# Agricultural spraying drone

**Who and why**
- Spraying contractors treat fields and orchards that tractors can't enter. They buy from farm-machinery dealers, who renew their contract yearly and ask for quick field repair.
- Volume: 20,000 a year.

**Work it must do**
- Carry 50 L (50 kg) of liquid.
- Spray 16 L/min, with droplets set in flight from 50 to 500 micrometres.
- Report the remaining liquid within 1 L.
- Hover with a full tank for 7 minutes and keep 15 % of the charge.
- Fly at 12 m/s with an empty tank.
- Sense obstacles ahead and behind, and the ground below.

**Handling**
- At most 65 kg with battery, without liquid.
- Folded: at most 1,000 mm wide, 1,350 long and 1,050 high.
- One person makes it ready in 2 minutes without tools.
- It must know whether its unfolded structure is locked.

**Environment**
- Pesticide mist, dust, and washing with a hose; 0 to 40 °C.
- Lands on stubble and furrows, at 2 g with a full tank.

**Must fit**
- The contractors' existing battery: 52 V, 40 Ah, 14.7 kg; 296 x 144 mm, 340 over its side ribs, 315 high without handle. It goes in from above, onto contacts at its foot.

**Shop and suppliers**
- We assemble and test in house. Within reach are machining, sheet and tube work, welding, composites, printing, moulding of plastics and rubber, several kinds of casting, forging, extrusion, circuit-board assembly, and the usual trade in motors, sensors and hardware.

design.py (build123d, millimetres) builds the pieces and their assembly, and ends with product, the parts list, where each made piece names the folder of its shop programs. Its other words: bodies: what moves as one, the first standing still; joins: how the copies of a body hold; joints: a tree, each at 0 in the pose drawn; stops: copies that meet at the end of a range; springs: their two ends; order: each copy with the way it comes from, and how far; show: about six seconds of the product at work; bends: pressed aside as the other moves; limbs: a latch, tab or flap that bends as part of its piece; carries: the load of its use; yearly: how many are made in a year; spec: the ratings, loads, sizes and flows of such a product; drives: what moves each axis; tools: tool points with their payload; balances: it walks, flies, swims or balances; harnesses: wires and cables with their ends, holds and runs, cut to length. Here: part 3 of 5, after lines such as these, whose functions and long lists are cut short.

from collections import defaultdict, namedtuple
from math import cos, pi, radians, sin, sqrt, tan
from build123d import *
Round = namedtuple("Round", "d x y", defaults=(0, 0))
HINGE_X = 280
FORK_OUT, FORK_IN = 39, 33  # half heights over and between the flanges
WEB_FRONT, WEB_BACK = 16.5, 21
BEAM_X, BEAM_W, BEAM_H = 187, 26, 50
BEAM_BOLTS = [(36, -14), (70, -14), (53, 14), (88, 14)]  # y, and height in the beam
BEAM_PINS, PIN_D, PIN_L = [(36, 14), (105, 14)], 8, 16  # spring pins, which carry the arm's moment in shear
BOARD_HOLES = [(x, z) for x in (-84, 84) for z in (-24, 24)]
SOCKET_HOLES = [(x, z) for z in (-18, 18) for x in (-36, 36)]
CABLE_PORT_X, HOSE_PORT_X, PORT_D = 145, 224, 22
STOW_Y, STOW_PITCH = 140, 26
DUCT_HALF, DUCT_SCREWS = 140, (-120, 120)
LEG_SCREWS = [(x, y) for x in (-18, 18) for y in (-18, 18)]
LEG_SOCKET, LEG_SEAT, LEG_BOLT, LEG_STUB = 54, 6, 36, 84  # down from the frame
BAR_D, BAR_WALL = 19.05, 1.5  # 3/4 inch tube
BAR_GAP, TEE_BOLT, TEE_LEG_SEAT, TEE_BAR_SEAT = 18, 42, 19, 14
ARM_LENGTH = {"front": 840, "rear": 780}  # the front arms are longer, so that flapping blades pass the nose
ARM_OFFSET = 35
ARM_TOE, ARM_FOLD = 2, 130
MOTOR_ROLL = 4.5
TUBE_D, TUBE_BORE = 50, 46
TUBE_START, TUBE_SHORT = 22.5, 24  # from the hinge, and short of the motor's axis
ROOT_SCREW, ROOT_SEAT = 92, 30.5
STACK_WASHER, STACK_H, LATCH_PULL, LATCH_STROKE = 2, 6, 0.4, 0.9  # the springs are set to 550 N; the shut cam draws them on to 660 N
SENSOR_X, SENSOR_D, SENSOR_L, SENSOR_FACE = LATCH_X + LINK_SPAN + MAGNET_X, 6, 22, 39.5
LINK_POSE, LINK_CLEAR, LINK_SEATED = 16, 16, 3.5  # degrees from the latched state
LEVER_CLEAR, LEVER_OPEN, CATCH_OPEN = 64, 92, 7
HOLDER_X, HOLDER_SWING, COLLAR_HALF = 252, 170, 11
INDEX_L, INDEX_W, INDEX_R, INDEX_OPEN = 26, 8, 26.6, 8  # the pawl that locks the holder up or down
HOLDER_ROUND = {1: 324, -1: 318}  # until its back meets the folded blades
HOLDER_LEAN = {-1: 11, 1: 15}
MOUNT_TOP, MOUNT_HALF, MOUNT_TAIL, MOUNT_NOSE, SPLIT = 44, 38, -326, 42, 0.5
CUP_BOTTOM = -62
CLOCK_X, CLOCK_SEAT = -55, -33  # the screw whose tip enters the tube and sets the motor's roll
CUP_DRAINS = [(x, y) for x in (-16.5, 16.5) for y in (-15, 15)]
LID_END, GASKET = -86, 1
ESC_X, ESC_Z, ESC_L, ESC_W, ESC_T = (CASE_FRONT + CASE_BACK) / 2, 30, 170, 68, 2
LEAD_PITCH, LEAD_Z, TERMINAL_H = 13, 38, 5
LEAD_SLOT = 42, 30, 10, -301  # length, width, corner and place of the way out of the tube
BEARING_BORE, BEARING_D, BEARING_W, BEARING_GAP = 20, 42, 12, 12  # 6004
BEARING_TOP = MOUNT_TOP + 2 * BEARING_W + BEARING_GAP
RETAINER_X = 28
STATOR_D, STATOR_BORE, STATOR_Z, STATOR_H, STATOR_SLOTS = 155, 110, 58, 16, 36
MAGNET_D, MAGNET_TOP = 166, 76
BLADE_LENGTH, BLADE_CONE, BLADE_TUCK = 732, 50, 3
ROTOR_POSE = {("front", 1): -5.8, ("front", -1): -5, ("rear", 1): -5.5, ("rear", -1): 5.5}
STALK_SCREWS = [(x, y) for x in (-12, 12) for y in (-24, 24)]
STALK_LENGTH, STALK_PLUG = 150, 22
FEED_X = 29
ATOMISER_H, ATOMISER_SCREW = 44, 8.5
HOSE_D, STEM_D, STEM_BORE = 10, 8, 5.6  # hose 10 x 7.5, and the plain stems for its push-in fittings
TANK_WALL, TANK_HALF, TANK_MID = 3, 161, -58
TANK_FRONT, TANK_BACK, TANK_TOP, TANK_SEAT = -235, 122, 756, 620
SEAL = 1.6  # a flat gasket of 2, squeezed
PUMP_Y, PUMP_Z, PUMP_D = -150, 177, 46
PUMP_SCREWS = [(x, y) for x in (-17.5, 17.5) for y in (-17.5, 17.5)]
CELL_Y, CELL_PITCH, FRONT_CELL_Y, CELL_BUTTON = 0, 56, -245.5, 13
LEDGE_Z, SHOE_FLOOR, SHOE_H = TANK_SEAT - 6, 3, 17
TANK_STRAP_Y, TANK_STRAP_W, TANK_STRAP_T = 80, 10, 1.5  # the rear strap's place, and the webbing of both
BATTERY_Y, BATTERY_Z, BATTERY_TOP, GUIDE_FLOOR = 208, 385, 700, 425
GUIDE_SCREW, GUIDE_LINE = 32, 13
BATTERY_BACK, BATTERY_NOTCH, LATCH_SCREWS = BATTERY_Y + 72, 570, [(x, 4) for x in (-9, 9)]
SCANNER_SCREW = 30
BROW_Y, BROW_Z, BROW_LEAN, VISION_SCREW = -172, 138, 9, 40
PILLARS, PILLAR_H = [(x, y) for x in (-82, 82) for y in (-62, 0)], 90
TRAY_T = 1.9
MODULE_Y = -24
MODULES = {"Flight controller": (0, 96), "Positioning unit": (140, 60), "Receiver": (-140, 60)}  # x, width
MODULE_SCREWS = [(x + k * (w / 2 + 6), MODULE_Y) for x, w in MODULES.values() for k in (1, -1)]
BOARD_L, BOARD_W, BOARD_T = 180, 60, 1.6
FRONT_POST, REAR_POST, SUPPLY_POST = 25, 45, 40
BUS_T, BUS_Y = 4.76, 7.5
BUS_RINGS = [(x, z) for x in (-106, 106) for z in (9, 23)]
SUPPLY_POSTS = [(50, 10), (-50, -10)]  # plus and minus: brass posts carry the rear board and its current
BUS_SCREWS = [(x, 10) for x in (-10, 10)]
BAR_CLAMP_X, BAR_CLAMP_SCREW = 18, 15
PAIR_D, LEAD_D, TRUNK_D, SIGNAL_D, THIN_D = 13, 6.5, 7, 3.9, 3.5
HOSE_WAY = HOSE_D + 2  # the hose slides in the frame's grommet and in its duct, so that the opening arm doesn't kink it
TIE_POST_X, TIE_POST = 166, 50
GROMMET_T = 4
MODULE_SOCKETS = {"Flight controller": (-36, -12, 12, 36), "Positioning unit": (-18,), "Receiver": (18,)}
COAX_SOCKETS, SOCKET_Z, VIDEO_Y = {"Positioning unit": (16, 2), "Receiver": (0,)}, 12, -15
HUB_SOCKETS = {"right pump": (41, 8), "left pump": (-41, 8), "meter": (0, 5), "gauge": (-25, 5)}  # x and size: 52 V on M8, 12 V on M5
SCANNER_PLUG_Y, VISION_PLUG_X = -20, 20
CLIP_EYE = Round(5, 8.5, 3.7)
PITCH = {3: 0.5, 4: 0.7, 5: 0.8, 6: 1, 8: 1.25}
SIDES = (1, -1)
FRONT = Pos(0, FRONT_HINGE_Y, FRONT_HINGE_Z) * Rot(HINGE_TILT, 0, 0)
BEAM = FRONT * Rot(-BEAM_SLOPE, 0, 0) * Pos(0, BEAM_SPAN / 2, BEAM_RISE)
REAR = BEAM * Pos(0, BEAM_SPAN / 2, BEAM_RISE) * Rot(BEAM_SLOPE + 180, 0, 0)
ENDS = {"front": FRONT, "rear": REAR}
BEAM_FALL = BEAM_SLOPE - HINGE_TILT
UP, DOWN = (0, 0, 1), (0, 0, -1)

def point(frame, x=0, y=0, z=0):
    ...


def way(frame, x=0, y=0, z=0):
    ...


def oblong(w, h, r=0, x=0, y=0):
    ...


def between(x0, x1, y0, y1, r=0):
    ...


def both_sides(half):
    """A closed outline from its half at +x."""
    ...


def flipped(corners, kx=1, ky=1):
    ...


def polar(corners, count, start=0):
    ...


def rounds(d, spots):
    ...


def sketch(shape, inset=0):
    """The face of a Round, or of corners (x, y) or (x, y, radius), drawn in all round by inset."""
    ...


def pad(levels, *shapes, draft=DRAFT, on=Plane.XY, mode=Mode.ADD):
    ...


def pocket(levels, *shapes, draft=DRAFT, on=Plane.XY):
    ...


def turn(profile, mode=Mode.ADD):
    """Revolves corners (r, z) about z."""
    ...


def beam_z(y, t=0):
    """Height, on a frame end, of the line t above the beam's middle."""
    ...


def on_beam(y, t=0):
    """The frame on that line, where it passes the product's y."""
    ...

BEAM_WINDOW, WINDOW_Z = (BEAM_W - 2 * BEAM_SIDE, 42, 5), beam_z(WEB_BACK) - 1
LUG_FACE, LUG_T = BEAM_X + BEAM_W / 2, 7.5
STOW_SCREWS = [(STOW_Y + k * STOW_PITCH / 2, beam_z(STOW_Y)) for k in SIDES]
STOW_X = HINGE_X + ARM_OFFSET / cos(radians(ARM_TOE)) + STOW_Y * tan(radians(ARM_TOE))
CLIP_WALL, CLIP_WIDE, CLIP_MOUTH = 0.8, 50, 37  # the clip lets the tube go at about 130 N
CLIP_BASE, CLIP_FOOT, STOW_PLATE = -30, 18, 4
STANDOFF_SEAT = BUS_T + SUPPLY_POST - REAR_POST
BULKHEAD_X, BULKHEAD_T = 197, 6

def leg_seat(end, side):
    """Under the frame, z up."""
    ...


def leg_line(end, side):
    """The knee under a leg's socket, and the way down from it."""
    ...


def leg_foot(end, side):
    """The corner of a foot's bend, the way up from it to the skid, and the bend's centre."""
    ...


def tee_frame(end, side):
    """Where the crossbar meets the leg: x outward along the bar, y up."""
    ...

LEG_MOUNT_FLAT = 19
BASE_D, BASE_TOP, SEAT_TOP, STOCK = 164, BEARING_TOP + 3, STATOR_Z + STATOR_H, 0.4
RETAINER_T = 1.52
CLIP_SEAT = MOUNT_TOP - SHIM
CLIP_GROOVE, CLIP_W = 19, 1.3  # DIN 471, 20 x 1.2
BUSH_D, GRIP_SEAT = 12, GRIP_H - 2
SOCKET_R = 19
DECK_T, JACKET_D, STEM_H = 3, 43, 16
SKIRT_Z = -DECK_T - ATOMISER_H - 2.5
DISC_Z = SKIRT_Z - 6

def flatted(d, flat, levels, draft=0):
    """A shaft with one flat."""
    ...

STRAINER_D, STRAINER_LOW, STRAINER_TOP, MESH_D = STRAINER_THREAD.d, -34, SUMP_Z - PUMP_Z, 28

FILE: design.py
# ---------------------------------------------------------------- standard parts

HEADS = {"ISO4762": {3: (5.5, 3), 4: (7, 4), 5: (8.5, 5), 6: (10, 6)},
         "ISO7380": {3: (5.7, 1.65), 4: (7.6, 2.2), 5: (9.5, 2.75), 6: (10.5, 3.3), 8: (14, 4.4)},
         "TAPPING": {2.9: (5.5, 2.4), 3.5: (6.6, 2.9)}}
LOCK_NUTS = {4: (7, 5), 5: (8, 6.2), 8: (13, 9.2)}  # ISO 10511


def screw(standard, d, length):
    head, high = HEADS[standard][d]
    crown = 0.3 if standard == "ISO4762" else 0.7 * high
    with BuildPart() as part:
        turn([(0, -length), (d / 2, -length), (d / 2, 0), (head / 2, 0), (head / 2, high - crown), (head / 2 - crown, high), (0, high)])
    return part.part


def hexagon(across):
    return [(across / sqrt(3) * cos(pi * k / 3), across / sqrt(3) * sin(pi * k / 3)) for k in range(6)]


def nut(d, across, high):
    with BuildPart() as part:
        pad((0, high), hexagon(across), draft=0)
        pocket((0, high), Round(d), draft=0)
    return part.part


def ring(bore, outside, high):
    with BuildPart() as part:
        turn(between(bore / 2, outside / 2, 0, high))
    return part.part


def e_clip(groove, outside, thick):
    with BuildPart() as part:
        add(ring(groove, outside, thick))
        pocket((0, thick), between(0, outside, -0.42 * groove, 0.42 * groove), draft=0)
    return part.part


def spring_pin():
    with BuildPart() as part:
        r = PIN_D / 2 + 0.02
        turn([(r - 1.5, 0), (r - 0.4, 0), (r, 1.5), (r, PIN_L), (r - 1.5, PIN_L)])
        holes((0, PIN_L), between(-0.3, 0.3, 0, PIN_D))
    return part.part


def disc_springs():
    """Six cones, rim to rim, as fitted."""
    step, thick = STACK_H / 6, 0.75
    bore, rim = 2.6, 7.5
    with BuildPart() as part:
        for k in range(6):
            low, high = k * step, (k + 1) * step
            a, b, land = (rim, bore, -0.3) if k % 2 else (bore, rim, 0.3)
            turn([(a, low), (a + land, low), (b, high - thick), (b, high), (b - land, high), (a, low + thick)])
    return part.part


def shaft_circlip():
    with BuildPart() as part:
        pad((0, 1.2), Round(23.6, -0.3), between(9, 13.5, -5, 5, 1.5), draft=0)
        pocket((0, 1.2), Round(CLIP_GROOVE), between(5, 15, -0.8, 0.8), *[Round(2, 11.3, k * 3) for k in SIDES], draft=0)
    return part.part


def spool(bore, body, flange, grip, length):
    """A bush or grommet with a flange at each end, about its middle."""
    half = [(bore / 2, length / 2), (flange / 2, length / 2), (flange / 2, grip / 2), (body / 2, grip / 2)]
    with BuildPart() as part:
        turn(half + flipped(half, 1, -1)[::-1])
    return part.part


def cable_clip():
    with BuildPart() as part:
        pad((-4, 4), CLIP_EYE._replace(d=2 * CLIP_EYE.y), between(-4, 6, 0, 2.4), draft=0, on=Plane.XZ)
        pocket((-4, 4), CLIP_EYE, draft=0, on=Plane.XZ)
        pocket((0, 3), Round(3.2), draft=0)
    return part.part


def strainer():
    """Its cage; the mesh in the windows is left out"""
    length = STRAINER_TOP - 2 - STRAINER_LOW + SEAL
    with BuildPart() as part:
        add(ring(MESH_D - 1, MESH_D, length))
        for z in (5, 25, 45):
            holes((z, z + 18), *polar(between(10, 16, -5, 5), 6))
    return part.part


VALVE_L, VALVE_SOCKET = 34, 14


def teeter_bush():
    with BuildPart() as part:
        turn([(5, -16), (BUSH_D / 2, -16), (BUSH_D / 2, 0), (9, 0), (9, 1), (5, 1)])
    return part.part


def stow_clip():
    lip, width = CLIP_MOUTH / 2, (-CLIP_WIDE / 2, CLIP_WIDE / 2)
    mouth = [(0, lip), (16.5, lip), (26, lip + 8)]
    lead_in = [*mouth[1:], (25.5, lip + 8.6), (16, lip + 0.6)]
    with BuildPart() as part:
        for wall, mode in ((0, Mode.ADD), (CLIP_WALL, Mode.SUBTRACT)):
            foot = between(CLIP_BASE + wall, -20, wall - CLIP_FOOT / 2, CLIP_FOOT / 2 - wall, 1.6 - wall)
            pad(width, Round(TUBE_D - 0.4 + 2 * (CLIP_WALL - wall)), foot, draft=0, mode=mode)
        pocket(width, mouth + flipped(mouth, 1, -1)[::-1], draft=0)
        pad(width, lead_in, flipped(lead_in, 1, -1), draft=0)
        pocket((CLIP_BASE, 0), Round(5.5), draft=0, on=Plane.YZ)
    return part.part


def check_valve():
    """Along z from its mouth, which is pushed over a stem."""
    with BuildPart() as part:
        turn([(STEM_D / 2, 0), (7, 0), (7, 10), (8.5, 11), (8.5, VALVE_L - 6), (7, VALVE_L - 5), (7, VALVE_L), (3.5, VALVE_L), (3.5, VALVE_SOCKET), (STEM_D / 2, VALVE_SOCKET)])
    return part.part


def board_support():
    """Its barb snaps through the web."""
    grip = WEB_FRONT - WEB_BACK
    with BuildPart() as part:
        turn([(0, grip - 4), (1.8, grip - 4), (3.4, grip), (2.7, grip), (2.7, 0), (5, 0), (5, 1.5), (3, 1.5), (3, FRONT_POST - 0.1), (0, FRONT_POST - 0.1)])
    return part.part


def port_grommet(bore):
    return spool(bore, PORT_D, PORT_D + 3, WEB_BACK - WEB_FRONT, WEB_BACK - WEB_FRONT + 3)


def cup_grommet(bore):
    return spool(bore, HOSE_D + 3, HOSE_D + 4.6, 3, 4.6)


def o_ring(bore, cord):
    return Torus((bore + cord) / 2, cord / 2)


STUD = 8


def standoff(length, stud=STUD):
    with BuildPart() as part:
        pad((0, length), hexagon(7), draft=0)
        pad((0, -stud), Round(4), draft=0)
        pocket((length, length - 10), Round(4), draft=0)
    return part.part


# ---------------------------------------------------------------- bought units


def block(levels, *shapes, on=Plane.XY):
    pad(levels, *shapes, draft=0, on=on)


def holes(levels, *shapes, on=Plane.XY):
    pocket(levels, *shapes, draft=0, on=on)


def round_socket(on, *spots, d=8.2):
    """The mouths of circular connectors, M8 to IEC 61076-2-104 unless d says otherwise, in a face that looks along on's z."""
    holes((0, -7), *rounds(d, spots), on=on)


def arm_tube(end, hand):
    """Along x, from the hinge; hand is its rotor's. It comes cut, drilled and slotted."""
    rolled = Plane(Pos(ARM_LENGTH[end], 0, 0) * Rot(hand * MOTOR_ROLL, 0, 0))
    with BuildPart() as tube:
        block((TUBE_START, ARM_LENGTH[end] - TUBE_SHORT), Round(TUBE_D), on=Plane.YZ)
        holes((0, ARM_LENGTH[end]), Round(TUBE_BORE), on=Plane.YZ)
        holes((-30, 30), Round(5.05, ROOT_SCREW))
        holes((0, hand * 30), Round(SENSOR_D + 0.1, SENSOR_X), on=Plane.XZ)
        holes((0, 30), oblong(*LEAD_SLOT), on=rolled)
        holes((0, -30), Round(5.05, CLOCK_X), on=rolled)
    return tube.part


PHASE_TAIL = -72


def stator():
    with BuildPart() as part:
        turn(between(STATOR_BORE / 2, 60, STATOR_Z, SEAT_TOP))
        block((STATOR_Z, SEAT_TOP), *polar(between(74, STATOR_D / 2 - 0.2, -5.6, 5.6), STATOR_SLOTS))
        block((STATOR_Z - 4, SEAT_TOP + 4), *polar([(59.5, -4.4), (74.5, -5.4), (74.5, 5.4), (59.5, 4.4)], STATOR_SLOTS))
        block((LEAD_Z - 5, STATOR_Z - 3), between(PHASE_TAIL, -66, -18.4, 14.4))
    return part.part


def magnet_ring():
    return ring(STATOR_D + 1.6, MAGNET_D, STATOR_H + 4)


def thermal_pad(outline):
    with BuildPart() as part:
        block((0, GASKET), outline)
    return part.part


def arm_sensor():
    with BuildPart() as part:
        block((SENSOR_FACE - SENSOR_L, SENSOR_FACE), Round(SENSOR_D))
    return part.part


def lever_magnet():
    with BuildPart() as part:
        block((0, 3), Round(4))
    return part.part


def arm_lamp():
    with BuildPart() as part:
        block((0, -4), between(-21, 38, -30, 30, 12))
        turn([(0, -4), (17, -4), (15, -13, 6), (0, -13)])
        holes((0, -4), *rounds(3.4, STALK_SCREWS), *rounds(4, CUP_DRAINS))
        holes((0, -1.5), Round(17))
    return part.part


def atomiser_motor():
    with BuildPart() as part:
        block((0, -ATOMISER_H), Round(40))
        holes((-8, -ATOMISER_H), Round(8.2))
        holes((0, -7), *[Round(3, k * ATOMISER_SCREW) for k in SIDES])
    return part.part


def atomiser_shaft():
    """z = 0 is the shoulder for the disc."""
    with BuildPart() as part:
        block((0, 43), Round(8))
        add(flatted(6, 2.5, (-7.8, 0)))
        block((-7.8, -16), Round(5))
    return part.part


PUMP_LENGTH = 80


def pump_motor():
    """z = 0 is its flange's face, and its spigot carries the seal."""
    with BuildPart() as part:
        turn([(2.6, -5), (19.8, -5), (19.8, -4), (18.35, -4), (18.35, -1.2), (19.8, -1.2), (19.8, 0), (21, 0), (21, 7), (PUMP_D / 2, 7), (PUMP_D / 2, 56),
              (24.5, 56), (24.5, 62), (20, PUMP_LENGTH, 3), (0, PUMP_LENGTH), (0, 30), (2.6, 30)])
        block((0, 3), oblong(43, 43, 4))
        holes((-5, 30), Round(5.2))
        holes((0, 3), *rounds(3.2, PUMP_SCREWS))
        holes((3, PUMP_LENGTH), *rounds(7, PUMP_SCREWS))
    return part.part


def pump_shaft():
    with BuildPart() as part:
        block((-6, 29), Round(5))
        add(flatted(5, 2, (-17.5, -6)))
        turn(between(1.6, 3, -16.15, -15.5), Mode.SUBTRACT)  # for a DIN 6799 clip
    return part.part

def flow_meter():
    """Its back is z = 0, and the two channels run along y."""
    with BuildPart() as part:
        block((0, 22), oblong(44, 66, 8))
        block((0, 3), oblong(60, 10, 3))
        block((-38, 46), *[Round(15, k * 11, 11) for k in SIDES], on=Plane.XZ)
        holes((-38, 46), *[Round(7, k * 11, 11) for k in SIDES], on=Plane.XZ)
        holes((0, 3), *[Round(3.2, k * 26) for k in SIDES])
    return part.part


def payload_hub():
    with BuildPart() as part:
        block((0, 20), oblong(98, 30, 4))
        block((0, 3), between(-30, 30, 0, 25, 4))
        holes((0, 3), *[Round(3.2, k * 24, 20) for k in SIDES])
        for x, size in HUB_SOCKETS.values():
            round_socket(Plane.XZ.offset(15), (x, 10), d=size + 0.2)
        round_socket(Plane.XY.offset(20), (-12, 0), d=17.2)  # M17, 8 ways of 63 V and 3.6 A
        block((12, 20), Round(12, -12))
    return part.part


def level_gauge():
    with BuildPart() as part:
        block((0, 3), oblong(44, 12, 3))
        block((-6, 3), oblong(22, 12, 2))
        holes((0, 3), *[Round(3.2, k * 16) for k in SIDES])
    return part.part


def side_load_cell():
    """Its foot lies on the sloping beam and its button stands upright."""
    high = LEDGE_Z - SHOE_FLOOR - on_beam(CELL_Y, BEAM_H / 2).position.Z
    upright = Plane.XY.rotated((BEAM_FALL, 0, 0))
    with BuildPart() as part:
        block((-6, high - 18), oblong(24, 26, 4), on=upright)
        block((0, high), Round(CELL_BUTTON), on=upright)
        split(bisect_by=Plane.XY)
        block((0, 5), oblong(24, CELL_PITCH + 14, 4))
        holes((0, 5), *[Round(4.5, 0, k * CELL_PITCH / 2) for k in SIDES])
    return part.part


def front_load_cell():
    """In the frame of the front casting."""
    upright = Plane(FRONT.inverse())
    with BuildPart() as part:
        block((-WEB_BACK, -WEB_BACK - 9), between(-44, 44, -34, -11, 4), on=Plane.XZ)
        block((584, TANK_SEAT - SHOE_H - 2), between(-20, 20, -259, -238, 3), on=upright)
        block((600, TANK_SEAT - SHOE_FLOOR), Round(CELL_BUTTON, 0, FRONT_CELL_Y), on=upright)
        holes((-WEB_BACK, -WEB_BACK - 9), *rounds(5, SOCKET_HOLES[:2]), on=Plane.XZ)
    return part.part


# the frame between a strap's two screws, its legs' x, the height at which they turn inward, and the screws' length
TANK_STRAPS = {"Front tank strap": (FRONT * Pos(0, *STOW_SCREWS[0]), LUG_FACE + 3.95, 26, 10),  # shares a screw with each stow bracket
               "Rear tank strap": (Pos(on_beam(TANK_STRAP_Y, GUIDE_LINE).position), LUG_FACE, 18, 8)}


def tank_strap(name):
    """Webbing with an eye at each end, as it hangs slack over the tank; y is up."""
    at, x, edge, _ = TANK_STRAPS[name]
    shoulder, top = [(z - at.position.Z) / way(at, z=1).Z for z in (722, TANK_TOP + 3)]
    inside = lambda low: both_sides([(x, low), (x, edge), (TANK_HALF + 17, shoulder), (TANK_HALF - 20, top)])
    with BuildPart() as part:
        add(Solid.extrude(Plane.XY.offset(-TANK_STRAP_W / 2) * sketch(inside(-6), -TANK_STRAP_T), (0, 0, TANK_STRAP_W)))
        holes((-TANK_STRAP_W, TANK_STRAP_W), inside(-20))
        holes((-250, 250), Round(4.4), on=Plane.YZ)
    return part.part


CONTACTS = between(-40, 40, 264, 274, 2)
CONTACT_TOP = 522
TERMINALS = [(x, k * z) for x, z in BUS_SCREWS for k in SIDES]


def battery_socket():
    """In the frame of the rear casting. Its two terminals reach through the web to the bus plates."""
    with BuildPart() as part:
        block((-WEB_BACK, -60), oblong(100, 58, 6), on=Plane.XZ)
        block((-WEB_BACK, -BUS_Y), *[between(-19, 19, k * 2.5, k * 18, 2) for k in SIDES], on=Plane.XZ)
        block((470, CONTACT_TOP), CONTACTS, on=Plane(REAR.inverse()))
        holes((-WEB_BACK, -WEB_BACK - 10), *rounds(5, SOCKET_HOLES), on=Plane.XZ)
        holes((-BUS_Y, -BUS_Y - 10), *rounds(6, TERMINALS), on=Plane.XZ)
    return part.part


def battery():
    with BuildPart() as part:
        block((BATTERY_Z, BATTERY_TOP), oblong(296, 144, 16, 0, BATTERY_Y))
        chamfer(part.edges().group_by(Axis.Z)[-1], 10)
        block((GUIDE_FLOOR, 640), oblong(340, 30, 3, 0, BATTERY_Y))
        holes((BATTERY_Z, 496), between(-56, 56, 250, 290))
        add(Solid.extrude(Plane.XY.offset(490) * sketch(CONTACTS, -0.1), (0, 0, CONTACT_TOP - 488)), mode=Mode.SUBTRACT)
        handle = [(-80, -2), (-72, 38, 14), (72, 38, 14), (80, -2), (62, -2), (57, 24, 6), (-57, 24, 6), (-62, -2)]
        block((-14, 14), handle, on=Plane((0, BATTERY_Y, BATTERY_TOP), (1, 0, 0), (0, -1, 0)))
        holes((540, 670), *[oblong(8, 8, 0, k * x, BATTERY_BACK) for k in SIDES for x in range(36, 109, 18)])
        holes((BATTERY_NOTCH, BATTERY_NOTCH + 16), oblong(36, 9, 0, 0, BATTERY_BACK))
        block((BATTERY_TOP, BATTERY_TOP + 2), Round(18, 0, BATTERY_Y + 42))
    return part.part


def avionics_module(name):
    width, face = MODULES[name][1], Plane.XZ.offset(32)
    with BuildPart() as part:
        block((0, 28), oblong(width, 64, 5))
        block((0, 4.2), oblong(width + 20, 14, 3))
        holes((24, 28), *[oblong(3, 64, 0, x) for x in range(12 - width // 2, width // 2 - 11, 6)])
        holes((0, 4.2), *[Round(3.4, k * (width / 2 + 6)) for k in SIDES])
        round_socket(face, *[(x, SOCKET_Z) for x in MODULE_SOCKETS[name]])
        if name in COAX_SOCKETS:
            round_socket(face, *[(x, SOCKET_Z) for x in COAX_SOCKETS[name]], d=6.4)  # SMA
    return part.part


def scanner_base():
    with BuildPart() as part:
        block((0, 26), Round(72))
        holes((6, 26), Round(12.2))
        holes((0, 8), *[Round(3, k * SCANNER_SCREW) for k in SIDES])
        round_socket(Plane(Rot(0, 180, 0)), (0, SCANNER_PLUG_Y))
    return part.part


def scanner_array():
    with BuildPart() as part:
        block((6.5, 28), Round(12))
        block((27, 31), Round(64))
        block((31, 170), oblong(92, 22, 4))
    return part.part


def vision_bar():
    with BuildPart() as part:
        block((0, 13), oblong(200, 34, 16))
        chamfer(part.edges().group_by(Axis.Z)[-1], 2)
        block((13, 15), *[Round(22, k * 82) for k in SIDES])
        holes((13.5, 15), *[Round(15, k * 82) for k in SIDES])
        holes((11, 13), Round(8, 58, -4))
        holes((0, 13), *[Round(4.5, k * VISION_SCREW) for k in SIDES])
        round_socket(Plane(Rot(180, 0, 0)), (VISION_PLUG_X, 0))
    return part.part


def antenna():
    with BuildPart() as part:
        turn([(0, -11), (6, -11), (6, 0), (24, 0), (24, 5), (22, 6), (21, 45, 5), (0, 45)])
    return part.part


def head_lamp():
    with BuildPart() as part:
        block((0, -20), between(-13.5, 13.5, -24, 12, 5))
        fillet(part.edges().group_by(Axis.Z)[0], 3)
        block((0, 10), Round(8))
        holes((22.5, 25), oblong(15, 10, 2, 0, -9), on=Plane.XZ)
    return part.part


def camera():
    with BuildPart() as part:
        block((0, -38), between(-28, 28, -24, 24, 4))
        fillet(part.edges().group_by(Axis.Z)[0], 3)
        holes((22, 25), oblong(44, 24, 3, 0, -20), on=Plane.XZ)
        block((22, 24), Round(16, 0, -20), on=Plane.XZ)
        holes((0, -8), *[Round(3, k * 24) for k in SIDES])
        round_socket(Plane.XY, (0, 0))
        round_socket(Plane.XY, (0, VIDEO_Y), d=6.4)  # SMA
    return part.part


def height_radar():
    with BuildPart() as part:
        block((0, -36), oblong(54, 26, 8))
        holes((0, -8), *[Round(3, k * 16) for k in SIDES])
        round_socket(Plane.ZX.offset(13), (-24, 0))
    return part.part


REAR_RADAR_X, REAR_RADAR_DROP = 84, 70
REAR_RADAR_SCREWS = [(i * REAR_RADAR_X, k * BAR_CLAMP_SCREW) for i in SIDES for k in SIDES]


def rear_radar():
    """Hangs by two saddles under the rear crossbar, which lies along x through the origin"""
    with BuildPart() as part:
        block((-78, 78), Round(100, 0, -REAR_RADAR_DROP), on=Plane.YZ)
        fillet(part.edges().filter_by(GeomType.CIRCLE), 6)
        for k in SIDES:
            block((k * 78, k * 90), both_sides([(20, -SPLIT), (30, -REAR_RADAR_DROP - 30, 24)]), on=Plane.YZ)
        holes((-100, 100), Round(BAR_D), on=Plane.YZ)
        holes((0, -10), *rounds(3, REAR_RADAR_SCREWS))
        round_socket(Plane.YZ.offset(90), (0, -REAR_RADAR_DROP))
    return part.part


# ---------------------------------------------------------------- the pieces, their places, and the order of assembly

BLACK, GREY, PALE = "#1e1f21 plastic", "#787e84 plastic", "#b9bec0 plastic"
BLACK_PAINT, STEEL = "#222325 paint", "stainless steel"
MADE = {
    ("aluminium A380", BLACK_PAINT): ["Frame end", "Leg mount", "Arm root", "Motor mount", "Mount clamp", "Mount strap", "Controller lid", "Motor base", "Hub yoke", "Blade grip"],
    ("aluminium A380", "#b4b6bc paint"): ["Motor bell"],
    ("aluminium 6063-T6", BLACK_PAINT): ["Side beam", "Front crossbar", "Rear crossbar"],
    ("aluminium 6061-T6", BLACK_PAINT): ["Right leg", "Left leg"],
    ("aluminium 6061-T6", "aluminium"): ["Bearing spacer", "Shaft spacer"],
    ("aluminium 5052-H32", "aluminium"): ["Avionics tray"],
    ("stainless steel 304", STEEL): ["Teeter pin", "Bearing cover"],
    ("stainless steel 420", STEEL): ["Hinge bolt", "Latch post"],
    ("stainless steel 303", STEEL): ["Latch link", "Lever pin", "Motor shaft"],
    ("copper", "copper"): ["Bus plate"],
    ("ASA", GREY): ["Nose shell", "Chin", "Tail cover", "Hatch", "Radome"],
    ("ASA", "#34373b plastic"): ["Radar foot"],
    ("PA6-GF30", PALE): ["Cooling cover"],
    ("PA6-GF30", BLACK): ["Blade ccw", "Blade cw", "Blade core ccw", "Blade core cw", "Blade holder", "Latch lever", "Stow bracket", "Battery guide",
                          "Tee half a", "Tee half b", "Radar bracket", "Bar clamp", "Spray stalk", "Pump band", "Holder ring", "Battery latch"],
    ("PA6", BLACK): ["Lever catch", "Index ring"],
    ("PBT-GF30 V0", BLACK): ["Bus carrier"],
    ("PP-GF30", BLACK): ["Atomiser housing", "Feed plate", "Spray disc", "Pump volute", "Impeller"],
    ("PVC", BLACK): ["Hose duct"],
    ("PP", BLACK): ["Tank cap", "Strainer cap"],
    ("HDPE", "#c9c9cc plastic"): ["Tank", "Meter plate", "Tank shoe"],
    ("HDPE", BLACK): ["Strainer housing", "Pump saddle", "Filler neck"],
    ("acetal (POM)", BLACK): ["Blade washer"],
    ("rubber EPDM", "black rubber"): ["Foot pad", "Teeter damper", "Hatch gasket", "Controller gasket", "Phase grommet", "Lead grommet", "Beam grommet", "Bulkhead"],
    ("FR4", "green plastic"): ["Controller board", "Front board", "Rear board"],
}
pieces = {name: {"folder": name.lower().replace(" ", "_"), "material": material, "finish": finish} for (material, finish), names in MADE.items() for name in names}


def thread(d, start, end, male=False, pitch=None):
    return {"male": male, "d": d, "pitch": pitch or PITCH[d], "from": start, "to": end}


def tapped(d, spots, z0, z1):
    return [thread(d, (x, y, z0), (x, y, z1)) for x, y in spots]


def buy(name, what, finish, material, grams, threads=(), **more):
    pieces[name] = {"bought": what, "finish": finish, "material": material, "grams": grams, **more, **({"threads": list(threads)} if threads else {})}


for name, what in {"Bearing inner ring": "BEARING 6004", "Bearing outer ring": "BEARING 6004", "Hinge washer": "NYLON M12",
                   "Spigot seal": "ORING 21.6x2", "Pump seal": "ORING 36.3x2", "Deck seal": "ORING 30x2"}.items():
    pieces[name] = {"bought": what}
for name, groove in {"Post clip": 9, "Teeter clip": 8, "Impeller clip": 3.2}.items():  # they lie in the spray liquid or its mist
    pieces[name] = {"bought": f"DIN6799 {groove}", "finish": STEEL, "material": "stainless spring steel 301"}

MOTOR = "frameless brushless outrunner motor 155 x 16, 36 slots, 42 poles, 45 rpm/V, 52 V 4000 W continuous, 9000 W for 10 s"
ATOMISER = "submersible liquid-cooled brushless atomiser motor with driver, 52 V 500 W"
PUMP = "canned brushless pump motor with magnetic coupling and driver, 52 V 120 W"
SCANNER = "rotating phased-array radar with direct drive motor, 12 V 15 W"
buy("Stator", MOTOR, "copper", "electrical steel M270-35A", 1150)
buy("Magnet ring", MOTOR, "steel", "steel", 365)
TUBES = {"front": "Front arm tube", "rear": "Arm tube"}
for end, grams in (("front", 362), ("rear", 335)):
    for hand in ("ccw", "cw"):
        what = f"roll-wrapped carbon fibre tube 50 x 46 x {ARM_LENGTH[end] - TUBE_START - TUBE_SHORT}, drilled and slotted for a {hand} rotor"
        buy(f"{TUBES[end]} {hand}", what, "#2b2c2f plastic", "carbon fibre", grams)
buy("Shaft circlip", "circlip DIN 471 20 x 1.2, stainless", STEEL, "stainless spring steel 301", 2)
buy("Shaft shim", "shim DIN 988 20 x 28 x 0.5, chosen from 0.3 to 0.8 to leave 0.1 of end float", STEEL, "stainless steel 304", 1.2)
buy("Beam pin", "slotted spring pin ISO 8752 8 x 16, stainless", STEEL, "stainless spring steel 301", 3.6)
buy("Hinge bush", "wrapped PTFE-lined plain bearing ISO 3547 12 x 14 x 8", STEEL, "stainless steel 304", 2.5)
buy("Latch spring", "six disc springs 15 x 5.2 x 0.7 in series, free length 7.5, stainless", STEEL, "stainless spring steel 301", 5)
buy("Latch washer", "thick washer DIN 7349 M5, 5.3 x 15 x 2, stainless", STEEL, "stainless steel 304", 2.4)
buy("Wave washer", "wave spring washer 13 x 24 x 1.2, free height 2.5, stainless", STEEL, "stainless spring steel 301", 3)
buy("Lever magnet", "disc magnet 4 x 3, N42, epoxy-coated", "blackened steel", "steel", 0.3)
buy("Wide washer", "washer ISO 7093 M6, stainless", STEEL, "stainless steel 304", 3)
buy("Teeter bush", "flanged polymer plain bearing 10 x 12 x 17, flange 18 x 1", BLACK, "PA6-GF30", 1)
buy("Blade bush", "spacer sleeve 8.2 x 12 x 24, stainless", STEEL, "stainless steel 304", 11)
buy("Thermal pad", "insulating thermal gap pad 38 x 67 x 1, 5 W/mK", "grey plastic", "silicone", 7)
buy("Thermal strip", "insulating thermal gap pad 5 x 52 x 1, 5 W/mK", "grey plastic", "silicone", 0.8)
buy("Arm sensor", "potted Hall switch 6 x 22, 3.3 V, 30 mT, with lead", BLACK, "PBT-GF30", 2)
buy("Arm lamp", "sealed LED navigation lamp 52 V 2 W with a control input, with lead", "#3a3d42 plastic", "PC", 28)
buy("Atomiser motor", ATOMISER, BLACK_PAINT, "aluminium 6061-T6", 190, tapped(3, [(k * ATOMISER_SCREW, 0) for k in SIDES], 0, -7))
buy("Atomiser shaft", ATOMISER, STEEL, "stainless steel 316", 17, [thread(5, (0, 0, -7.8), (0, 0, -16), True)])
buy("Pump motor", PUMP, BLACK, "PP-GF30", 260)
buy("Pump shaft", PUMP, STEEL, "stainless steel 316", 7)
buy("Strainer", "strainer sleeve 28 x 70, 50 mesh, stainless", STEEL, "stainless steel 316", 8)
buy("Strainer seal", "flat gasket 41 x 32 x 2", "black rubber", "rubber FKM", 2)
buy("Cap seal", "flat gasket 106 x 94 x 2", "black rubber", "rubber FKM", 8)
for name, bore in (("Hose grommet", HOSE_WAY), ("Supply grommet", TRUNK_D), ("Signal grommet", SIGNAL_D)):
    buy(name, f"rubber grommet for a {PORT_D} mm hole, bore {bore}", "black rubber", "rubber EPDM", 3)
for name, bore in (("Cup grommet", HOSE_D), ("Outlet grommet", TRUNK_D)):
    buy(name, f"rubber grommet for a {HOSE_D + 3} mm hole, bore {bore}", "black rubber", "rubber EPDM", 1)
buy("Stow clip", "spring steel clip for 50 mm tube, 50 x 0.8, PVC-dipped", BLACK, "stainless spring steel 301", 48, flexible=True)
buy("Cable clip", "nylon P-clip for 5 mm cable", BLACK, "PA6", 0.4)
buy("Cap vent", "snap-in rubber breather valve for an 8 mm hole, 20 L/min of air", "black rubber", "rubber FKM", 2)
buy("Check valve", "check valve, push-in 8 mm to 10 mm, opens at 0.15 bar, FKM seals", BLACK, "PP", 9)
buy("Drip valve", "anti-drip check valve, push-in 10 mm to 8 mm, opens at 0.15 bar, FKM seals", BLACK, "PP", 9)
buy("Board support", f"snap-in nylon board support {FRONT_POST} mm", BLACK, "PA6", 1)
buy("Flow meter", "two-channel ultrasonic flow meter 12 V, push-in fittings 10 mm", "#2a2b33 plastic", "PP-GF30", 130)
buy("Payload hub", "potted payload hub 52 V with fault-protected CAN, fused outputs, M17 inlet for 63 V, M8 and M5 sockets", BLACK, "PA6-GF30", 110)
buy("Level gauge", "capacitive level sensor 12 V, with lead", PALE, "ABS", 8)
buy("Side load cell", "weighing module 50 kg with amplifier, 12 V", BLACK_PAINT, "aluminium 6061-T6", 75)
for name, length, grams in (("Front tank strap", 664, 12), ("Rear tank strap", 771, 13)):
    buy(name, f"nylon webbing strap 10 x 1.5, {length} between its two M4 eyes", BLACK, "PA6", grams, flexible=True)
buy("Front load cell", "weighing module 50 kg with amplifier, 12 V, side flange", BLACK_PAINT, "aluminium 6061-T6", 95,
    [thread(5, (x, WEB_BACK, z), (x, WEB_BACK + 9, z)) for x, z in SOCKET_HOLES[:2]])
buy("Battery socket", "sealed battery socket with floating blades and CAN contacts, 60 V 400 A, 600 A for 30 s", BLACK, "PBT-GF30 V0", 420,
    [thread(5, (x, WEB_BACK, z), (x, WEB_BACK + 10, z)) for x, z in SOCKET_HOLES] + [thread(6, (x, BUS_Y, z), (x, BUS_Y + 10, z)) for x, z in TERMINALS])
buy("Battery", "lithium flight battery 14S 52 V 40 Ah with protection board, thermistors, fuse, precharge and power switch", "#3b3e43 plastic", "PC-ABS V0", 14700)
buy("Flight controller", "sealed flight controller with two inertial units, barometer, PWM outputs and separate CAN ports that bear 60 V, 12 V 8 W", BLACK_PAINT, "aluminium 6061-T6", 260)
buy("Positioning unit", "sealed two-antenna RTK receiver 12 V 3 W", BLACK_PAINT, "aluminium 6061-T6", 130)
buy("Receiver", "sealed radio and video link 2.4 and 5.8 GHz with built-in aerials and coax video input, 12 V 6 W", BLACK_PAINT, "aluminium 6061-T6", 130)
buy("Scanner base", SCANNER, BLACK_PAINT, "aluminium 6061-T6", 220, tapped(3, [(k * SCANNER_SCREW, 0) for k in SIDES], 0, 8))
buy("Scanner array", SCANNER, "aluminium", "aluminium 6061-T6", 260)
buy("Vision bar", "binocular vision bar with its own depth processor, 12 V 4 W", "#1b2624 plastic", "PC", 120)
buy("Antenna", "helical GNSS antenna with M12 stud and SMA socket", GREY, "ASA", 45, [thread(12, (0, 0, 0), (0, 0, -11), True, 1)])
buy("Antenna nut", "panel nut M12 x 1", "brass", "brass C360", 2, [thread(12, (0, 0, 0), (0, 0, 3), False, 1)])
buy("Head lamp", "sealed LED spot lamp 52 V 6 W with M8 stud", "#9a9ea6 paint", "aluminium A380", 40, [thread(8, (0, 0, 0), (0, 0, 10), True, 1)])
buy("Lamp nut", "panel nut M8 x 1", "brass", "brass C360", 1.4, [thread(8, (0, 0, 0), (0, 0, 3), False, 1)])
buy("Camera", "sealed pilot camera with HD video over coax, 12 V 3 W", "#17181a plastic", "PC", 110, tapped(3, [(k * 24, 0) for k in SIDES], 0, -8))
buy("Height radar", "radar altimeter 12 V 2 W", BLACK, "PBT-GF30", 70, tapped(3, [(k * 16, 0) for k in SIDES], 0, -8))
buy("Rear radar", "rear obstacle and terrain radar with saddles, 12 V 10 W", GREY, "ASA", 560, tapped(3, REAR_RADAR_SCREWS, -SPLIT, -10))
for name, length, stud in (("Nose pillar", PILLAR_H, STUD), ("Front standoff", FRONT_POST, STUD), ("Rear standoff", REAR_POST, 2 * STUD), ("Tie post", TIE_POST, STUD),
                           ("Supply post", SUPPLY_POST, STUD)):
    finish, material, grams = ("brass", "brass C360", 0.33) if name == "Supply post" else ("aluminium", "aluminium 6061-T6", 0.115)
    buy(name, f"hexagon standoff M4 x {length}, male and female, {finish}", finish, material, round(grams * length) + 1,
        [thread(4, (0, 0, 0), (0, 0, -stud), True), thread(4, (0, 0, length), (0, 0, length - 10))])

places, bodies, fasteners = defaultdict(list), {"frame": []}, {}
order, joins, joints, stops, bends, limbs, springs, drives, harnesses = ([] for _ in range(9))
OVER = Rot(180, 0, 0)
OUTWARD = Rot(90, 0, 0)  # z toward -y


def place(name, at, body="frame"):
    places[name].append(at)
    copy = f"{name}-{len(places[name])}"
    bodies.setdefault(body, []).append(copy)
    return copy


def put(steps, name, spots, body="frame", come=None, travel=60):
    """One step: copies of a piece come in along their own z, or along come."""
    many = isinstance(spots, list)
    spots = spots if many else [spots]
    copies = [place(name, at, body) for at in spots]
    steps.append({"put": copies, "from": come or way(spots[0], z=1), "travel": travel})
    return copies if many else copies[0]


def put_group(steps, name, group, come, travel):
    steps += [{"group": name, "steps": group}, {"put": ["@" + name], "from": come, "travel": travel}]


def put_screws(steps, standard, d, length, spots, body="frame", clear=3):
    size = f"{d}x{length}" if standard == "TAPPING" else f"M{d}x{length}"
    name = {"ISO4762": "Cap screw ", "ISO7380": "Button screw ", "TAPPING": "Tapping screw "}[standard] + size
    pieces[name], fasteners[name] = {"bought": f"{standard} {size}", "finish": STEEL}, (standard, d, length)
    return put(steps, name, spots, body, travel=length + clear)


def put_nuts(steps, d, spots, body="frame"):
    pieces[f"Lock nut M{d}"] = {"bought": f"ISO10511 M{d}", "finish": STEEL}
    return put(steps, f"Lock nut M{d}", spots, body, travel=14)


def pattern(frame, spots, z, facing=Rot()):
    return [frame * Pos(x, y, z) * facing for x, y in spots]


def hinge(name, on, frame, sense=1, **more):
    joints.append({"name": name, "type": "hinge", "on": on, "moves": name, "at": frame.position, "axis": way(frame, z=sense), **more})


def limb(name, copy, frame, box, root, axis, angle):
    limbs.append({"name": name, "of": copy, "box": box, "at": point(frame, *root), "axis": way(frame, *axis), "range": [0, angle]})


def web(end, y):
    """A frame on a casting's web: x across, y along the hinges, z outward."""
    return ENDS[end] * Pos(0, y, 0) * OUTWARD


Arm = namedtuple("Arm", "name end side number up sense corner root head")


def arm_at(end, side, number):
    """corner and root are the right front arm's frames turned over as needed; up is 1 where their z points up.
    sense is 1 for an anticlockwise rotor. Each rotor's drag and its motor's roll yaw the aircraft the same way, and press the arm onto its stop."""
    corner = ENDS[end] * Rot(0, 90 - 90 * side, 0)
    up = 1 if way(corner, z=1).Z > 0 else -1
    root = corner * Pos(HINGE_X, 0, 0) * Rot(0, 0, 90 - ARM_TOE)
    head = root * Pos(ARM_LENGTH[end], -ARM_OFFSET, 0) * Rot(90 - 90 * up + up * MOTOR_ROLL, 0, 0)
    return Arm(f"{end} {'right' if side > 0 else 'left'}", end, side, number, up, up, corner, root, head)


ARMS = [arm_at(end, side, 1 + k) for k, (end, side) in enumerate((end, side) for end in ENDS for side in SIDES)]


def assemble_frame():
    put(order, "Frame end", FRONT, come=UP)
    put(order, "Side beam", [BEAM * Pos(k * BEAM_X, 0, 0) for k in SIDES], come=way(BEAM, y=1), travel=100)
    put(order, "Frame end", REAR, come=way(BEAM, y=1), travel=100)
    for k in SIDES:
        sideways = Rot(0, 90 * k, 0)
        for n, end in enumerate(ENDS.values(), 1):
            pins = put(order, "Beam pin", [end * Pos(k * (LUG_FACE + LUG_T - PIN_L), y, beam_z(y, t)) * sideways for y, t in BEAM_PINS], travel=20)
            joins.extend([pin, other, "press"] for pin in pins for other in (f"Frame end-{n}", f"Side beam-{1 + (k < 0)}"))
        put_screws(order, "ISO4762", 6, 16, [end * Pos(k * (LUG_FACE + LUG_T), y, beam_z(y, t)) * sideways for end in ENDS.values() for y, t in BEAM_BOLTS])
        for end in ENDS.values():
            clip = end * Pos(k * STOW_X, STOW_Y, 0) * Rot(0, 0, 90 - 90 * k) * OUTWARD
            put(order, "Stow bracket", clip, come=(k, 0, 0))
            put_screws(order, "ISO7380", 4, 8, [end * Pos(k * (LUG_FACE + 3.9), y, z) * sideways for y, z in STOW_SCREWS[end is FRONT:]])  # the front tank strap brings the other
            put(order, "Stow clip", clip * Rot(90 - 90 * k, 0, 0), come=(k, 0, 0))
            put_screws(order, "ISO7380", 5, 12, clip * Pos(CLIP_BASE + CLIP_WALL, 0, 0) * Rot(0, 90, 0))
            put_nuts(order, 5, clip * Pos(CLIP_BASE - STOW_PLATE, 0, 0) * Rot(0, -90, 0))
        inner = k * (BEAM_X - BEAM_W / 2)
        put(order, "Battery guide", Location(Plane((inner, BATTERY_Y, GUIDE_FLOOR), x_dir=(0, -k, 0), z_dir=(-k, 0, 0))))
        put_screws(order, "ISO7380", 4, 10, [on_beam(BATTERY_Y + i * GUIDE_SCREW, GUIDE_LINE) * Pos(inner - k * 3.5, 0, 0) * Rot(0, -90 * k, 0) for i in SIDES])
    ducts = [BEAM * Pos(k * BEAM_X, 0, -BEAM_H / 2) for k in SIDES]
    put(order, "Hose duct", ducts, come=way(BEAM, z=-1))
    put_screws(order, "ISO7380", 4, 6, [duct * Pos(0, y, -1.6) * OVER for duct in ducts for y in DUCT_SCREWS])
    cells = [on_beam(CELL_Y, BEAM_H / 2) * Pos(k * BEAM_X, 0, 0) for k in SIDES]
    put(order, "Side load cell", cells)
    put_screws(order, "ISO4762", 4, 10, [cell * Pos(0, k * CELL_PITCH / 2, 5) for cell in cells for k in SIDES])
    put(order, "Front load cell", FRONT, come=way(FRONT, y=1))
    put_screws(order, "ISO7380", 5, 12, pattern(web("front", WEB_FRONT), SOCKET_HOLES[:2], 0))


def bar_frame(end):
    return tee_frame(end, 1) * Pos(-tee_frame(end, 1).position.X, 0, 0)


BRACKET = Pos(bar_frame("front").position) * OUTWARD
REAR_BAR = Pos(bar_frame("rear").position)


def assemble_legs():
    for side, hoop in zip(SIDES, ("Right leg", "Left leg")):
        seats = [leg_seat(end, side) for end in ENDS]
        put(order, "Leg mount", seats, come=way(FRONT, z=-1))
        put_screws(order, "ISO4762", 4, 10, [at for seat in seats for at in pattern(seat, LEG_SCREWS, -5, OVER)])
        leg = put(order, hoop, Pos(), come=way(FRONT, z=-1), travel=80)
        for seat, k in zip(seats, SIDES):
            bolt = seat * Pos(0, 0, -LEG_BOLT) * Rot(90 * k, 0, 0)
            put_screws(order, "ISO4762", 4, 45, bolt * Pos(0, 0, LEG_MOUNT_FLAT))
            put_nuts(order, 4, bolt * OVER * Pos(0, 0, LEG_MOUNT_FLAT))
        for end in ENDS:
            _, up, centre = leg_foot(end, side)
            axis = leg_line(end, side)[1].cross(up).normalized()
            shoe = Location(Plane(centre, x_dir=axis, z_dir=Vector(UP) - axis * axis.Z))
            joins.append([put(order, "Foot pad", shoe, come=way(shoe, z=-1)), leg, "glue"])
    for end in ENDS:
        put(order, f"{end.capitalize()} crossbar", bar_frame(end))
        for side in SIDES:
            tee = tee_frame(end, side)
            put(order, "Tee half a", tee)
            put(order, "Tee half b", tee, come=way(tee, z=-1))
            face = Rot() if way(tee, z=1).Y < 0 else OVER
            for x, seat, length in ((0, TEE_LEG_SEAT, 45), (-TEE_BOLT, TEE_BAR_SEAT, 35)):
                put_screws(order, "ISO4762", 4, length, tee * face * Pos(x, 0, seat))
            put_nuts(order, 4, [tee * face * OVER * Pos(x, 0, seat) for x, seat in ((0, TEE_LEG_SEAT), (-TEE_BOLT, TEE_BAR_SEAT))])
    bracket = put(order, "Radar bracket", BRACKET, come=(0, 1, 0))
    clamps = put(order, "Bar clamp", pattern(BRACKET, [(k * BAR_CLAMP_X, 0) for k in SIDES], 0, OVER), come=(0, -1, 0))
    put_screws(order, "TAPPING", 2.9, 13, pattern(BRACKET, [(i * BAR_CLAMP_X, k * BAR_CLAMP_SCREW) for i in SIDES for k in SIDES], SPLIT + 3))
    joins.extend([copy, "Front crossbar-1", "clamp"] for copy in [bracket, *clamps])
    put(order, "Height radar", BRACKET * Pos(0, -92, -4), come=(0, 1, 0))
    put_screws(order, "ISO7380", 3, 10, pattern(BRACKET, [(k * 16, -92) for k in SIDES], -SPLIT))
    radar = put(order, "Rear radar", REAR_BAR, come=DOWN)
    clamps = put(order, "Bar clamp", pattern(REAR_BAR, [(k * REAR_RADAR_X, 0) for k in SIDES], 0, OVER), come=UP, travel=30)
    put_screws(order, "ISO7380", 3, 10, pattern(REAR_BAR, REAR_RADAR_SCREWS, SPLIT + 3), clear=30)
    joins.extend([copy, "Rear crossbar-1", "clamp"] for copy in [radar, *clamps])


BUS = web("rear", BUS_Y)
FRONT_BOARD, REAR_BOARD = web("front", WEB_FRONT - FRONT_POST), web("rear", BUS_Y - BUS_T - SUPPLY_POST)
TRAY = FRONT * Pos(0, 0, FORK_OUT + TRAY_T)
RING_T = 1


PORTS = {"height radar": ("Signal grommet", "front", CABLE_PORT_X), "payload": ("Supply grommet", "front", -CABLE_PORT_X),
         "rear radar": ("Signal grommet", "rear", CABLE_PORT_X), "battery": ("Signal grommet", "rear", -CABLE_PORT_X),
         "right hose": ("Hose grommet", "rear", HOSE_PORT_X), "left hose": ("Hose grommet", "rear", -HOSE_PORT_X)}
port_holds = {}


def window_frame(end, side):
    return web(end, WEB_FRONT + GROMMET_T) * Pos(side * BEAM_X, WINDOW_Z, 0) * Rot(0, 0, 180 * (end == "rear"))


def bulkhead_frame(side):
    return REAR * Location(Plane.YZ.offset(side * (BULKHEAD_X + BULKHEAD_T / 2) - BULKHEAD_T / 2))


def bus_rings(arm):
    """Where an arm's plus and minus leads are screwed to the bus plates."""
    x, z = BUS_RINGS[2 + (arm.end == "front")]
    return [(arm.side * x, k * z) for k in SIDES]


def assemble_electronics():
    put(order, "Tie post", pattern(web("front", WEB_FRONT), [(k * TIE_POST_X, 0) for k in SIDES], 0), travel=110)
    for use, (name, end, x) in PORTS.items():
        at = web(end, (WEB_FRONT + WEB_BACK) / 2) * Pos(x, 0, 0)
        port_holds[use] = {"by": put(order, name, at, travel=100), "at": at.position, "along": way(at, z=1)}
    put(order, "Battery socket", REAR, come=way(REAR, y=1))
    put_screws(order, "ISO7380", 5, 12, pattern(web("rear", WEB_FRONT), SOCKET_HOLES, 0))
    put(order, "Bus carrier", BUS, travel=110)
    put(order, "Rear standoff", pattern(BUS, BOARD_HOLES, STANDOFF_SEAT), travel=110)
    put(order, "Bus plate", [BUS, BUS * Rot(0, 0, 180)], travel=100)
    put_screws(order, "ISO7380", 6, 12, pattern(BUS, TERMINALS, BUS_T))
    put(order, "Supply post", pattern(BUS, SUPPLY_POSTS, BUS_T), travel=100)
    put(order, "Front standoff", pattern(FRONT_BOARD, BOARD_HOLES, -FRONT_POST), travel=110)
    supports = put(order, "Board support", pattern(FRONT_BOARD, SOCKET_HOLES[2:], -FRONT_POST), travel=110)
    joins.extend([support, "Frame end-1", "snap"] for support in supports)
    for name, board, screws in (("Rear board", REAR_BOARD, BOARD_HOLES + SUPPLY_POSTS), ("Front board", FRONT_BOARD, BOARD_HOLES)):
        put(order, name, board, travel=100)
        put_screws(order, "ISO7380", 4, 8, pattern(board, screws, BOARD_T))
    put(order, "Avionics tray", TRAY * Pos(0, 0, -TRAY_T))
    put(order, "Nose pillar", pattern(TRAY, PILLARS, 0))
    for name, (x, _) in MODULES.items():
        put(order, name, TRAY * Pos(x, MODULE_Y, 0), travel=100)
    put_screws(order, "ISO4762", 3, 12, pattern(TRAY, MODULE_SCREWS, 4.2))


def assemble_seals():
    """They go over the cables once these are threaded."""
    for arm in ARMS:
        casting = f"Frame end-{1 + (arm.end == 'rear')}"
        joins.append([put(order, "Beam grommet", window_frame(arm.end, arm.side), travel=100), casting, "glue"])
        if arm.end == "rear":
            joins.append([put(order, "Bulkhead", bulkhead_frame(arm.side), come=way(REAR, y=-1), travel=100), casting, "glue"])


def assemble_motor(arm):
    steps, head, still, rotor = [], arm.head, arm.name + " arm", arm.name + " rotor"
    spin = head * Rot(0, 0, ROTOR_POSE[arm.end, arm.side])
    below = way(head, z=-1)
    base = put(steps, "Motor base", head, still)
    inner_rings = []
    for z in (BEARING_TOP - BEARING_W, MOUNT_TOP):
        if inner_rings:
            put(steps, "Bearing spacer", head * Pos(0, 0, z + BEARING_W), still, below)
            put(steps, "Shaft spacer", head * Pos(0, 0, z + BEARING_W), rotor, below)
        outer, inner = place("Bearing outer ring", head * Pos(0, 0, z), still), place("Bearing inner ring", head * Pos(0, 0, z), rotor)
        steps.append({"put": [outer, inner], "from": below, "travel": 60})
        inner_rings.append(inner)
    put(steps, "Bearing cover", head * Pos(0, 0, MOUNT_TOP) * OVER, still)
    put_screws(steps, "ISO7380", 3, 8, pattern(head, [(k * RETAINER_X, 0) for k in SIDES], MOUNT_TOP - RETAINER_T, OVER), still)
    coils = put(steps, "Stator", head, still)
    turning = []
    bell = put(turning, "Motor bell", spin, rotor)
    magnets = put(turning, "Magnet ring", spin * Pos(0, 0, MAGNET_TOP) * OVER, rotor)
    shaft = put(turning, "Motor shaft", spin, rotor, travel=80)
    put_group(steps, rotor, turning, way(head, z=1), 70)
    put(steps, "Shaft shim", spin * Pos(0, 0, MOUNT_TOP) * OVER, rotor, travel=20)
    circlip = put(steps, "Shaft circlip", spin * Pos(0, 0, CLIP_SEAT - 0.05) * OVER, rotor, travel=20)
    joins.extend([[coils, base, "glue"], [magnets, bell, "glue"], [shaft, bell, "press"], [circlip, shaft, "snap"], *[[inner, shaft, "press"] for inner in inner_rings]])
    hinge(rotor, still, head, arm.sense, after=spread(arm))
    # A loaded hover takes 270 N at 1480 rpm: 17 N m, 66 A in the phases. The rated 22 N m come at 1690 rpm: 3.9 kW, 85 A.
    # Full throttle, for seconds, is 1900 rpm: 445 N, 28 N m, 5.6 kW, 109 A. The peak, 175 A, only speeds the rotor up.
    drives.append({"joint": rotor, "by": [coils, magnets], "rated": 22, "peak": 45, "speed": 1900 * 6, "brake": False})
    return steps


def unlatched(arm):
    return {arm.name + " lever": LEVER_CLEAR, arm.name + " link": LINK_POSE + LINK_CLEAR}


def swung_out(arm):
    return {**unlatched(arm), arm.name + " arm": ARM_FOLD}


def neighbours(arm):
    """The front and the rear arm of this side, in the order in which they open."""
    return [other for other in ARMS if other.side == arm.side]


def unfolded(arm):
    return {name: angle for other in neighbours(arm) for name, angle in swung_out(other).items()}


def released(arm):
    return {**unfolded(arm), neighbours(arm)[0].name + " holder": HOLDER_SWING}


def spread(arm):
    return {**released(arm), **{f"{arm.name} blade {k}": 90 + BLADE_TUCK for k in "ab"}}


def atomiser_frame(arm):
    return arm.head * Pos(0, 0, CUP_BOTTOM - STALK_LENGTH)


def notch_frame(arm, x):
    return arm.head * Pos(x - GROMMET_T / 2, 0, MOUNT_TOP) * Location(Plane.YZ)


def catch_frame(arm):
    return arm.root * Pos(SENSOR_X, -ARM_OFFSET, 0) * OUTWARD


def controller_frame(arm):
    return arm.head * Pos(ESC_X, 0, ESC_Z)


def assemble_sprayer(arm):
    steps, at, still, disc = [], atomiser_frame(arm), arm.name + " arm", arm.name + " disc"
    below = way(at, z=-1)
    housing = put(steps, "Atomiser housing", at, still)
    put(steps, "Deck seal", at * Pos(0, 0, 0.75 - DECK_T), still, below, 70)
    shoulder = at * Pos(0, 0, DISC_Z)
    motor = [place("Atomiser motor", at * Pos(0, 0, -DECK_T), still), place("Atomiser shaft", shoulder, disc)]
    steps.append({"put": motor, "from": below, "travel": 70})
    put_screws(steps, "ISO7380", 3, 8, pattern(at, [(k * ATOMISER_SCREW, 0) for k in SIDES], 0), still)
    joins.append([put(steps, "Feed plate", at * Pos(0, 0, SKIRT_Z), still, below), housing, "weld"])
    joins.append([put(steps, "Drip valve", at * Pos(FEED_X, 0, STEM_H - VALVE_SOCKET), still, travel=30), housing, "press"])
    put(steps, "Spray disc", shoulder, disc, below)
    put_nuts(steps, 5, shoulder * Pos(0, 0, -8) * OVER, disc)
    put(steps, "Spray stalk", arm.head * Pos(0, 0, CUP_BOTTOM), still)
    for k in SIDES:
        put_screws(steps, "TAPPING", 2.9, 9.5, at * Pos(0, k * SOCKET_R, STALK_PLUG / 2) * Rot(-90 * k, 0, 0), still)
    hinge(disc, still, at, arm.up)
    drives.append({"joint": disc, "by": motor, "rated": 0.3, "peak": 0.6, "speed": 14000 * 6, "brake": False})
    return steps


def assemble_holder(arm, steps, upright, tube):
    name, body, outward = arm.name + " holder", arm.name + " arm", way(upright, x=1)
    collar = upright * Pos(HOLDER_X, 0, 0) * Rot(0, 0, -90) * OUTWARD * Rot(0, 0, HOLDER_LEAN[arm.side])
    index = collar * OVER * Pos(0, 0, COLLAR_HALF + 0.2)
    rings = [put(steps, "Holder ring", collar * Pos(0, 0, COLLAR_HALF + 0.2), body, outward, 620)]
    holder = put(steps, "Blade holder", collar, name, outward, 620)
    rings.append(put(steps, "Index ring", index, body, outward, 620))
    joins.extend([ring, tube, "glue"] for ring in rings)
    put_screws(steps, "ISO4762", 4, 20, collar * Pos(-5.5, -34, 0) * Rot(0, -90, 0), name)
    put_nuts(steps, 4, collar * Pos(5.5, -34, 0) * Rot(0, 90, 0), name)
    limb(arm.name + " pawl", rings[1], index, [(26, -5, -4), (35, 5, INDEX_L - 4.5)], (INDEX_R + 1, 0, INDEX_L - 4.5), (0, -1, 0), INDEX_OPEN)
    hinge(name, body, collar, -1, range=[0, HOLDER_ROUND[arm.side]], after={**unfolded(arm), arm.name + " pawl": INDEX_OPEN}, holds_by=[holder, tube])
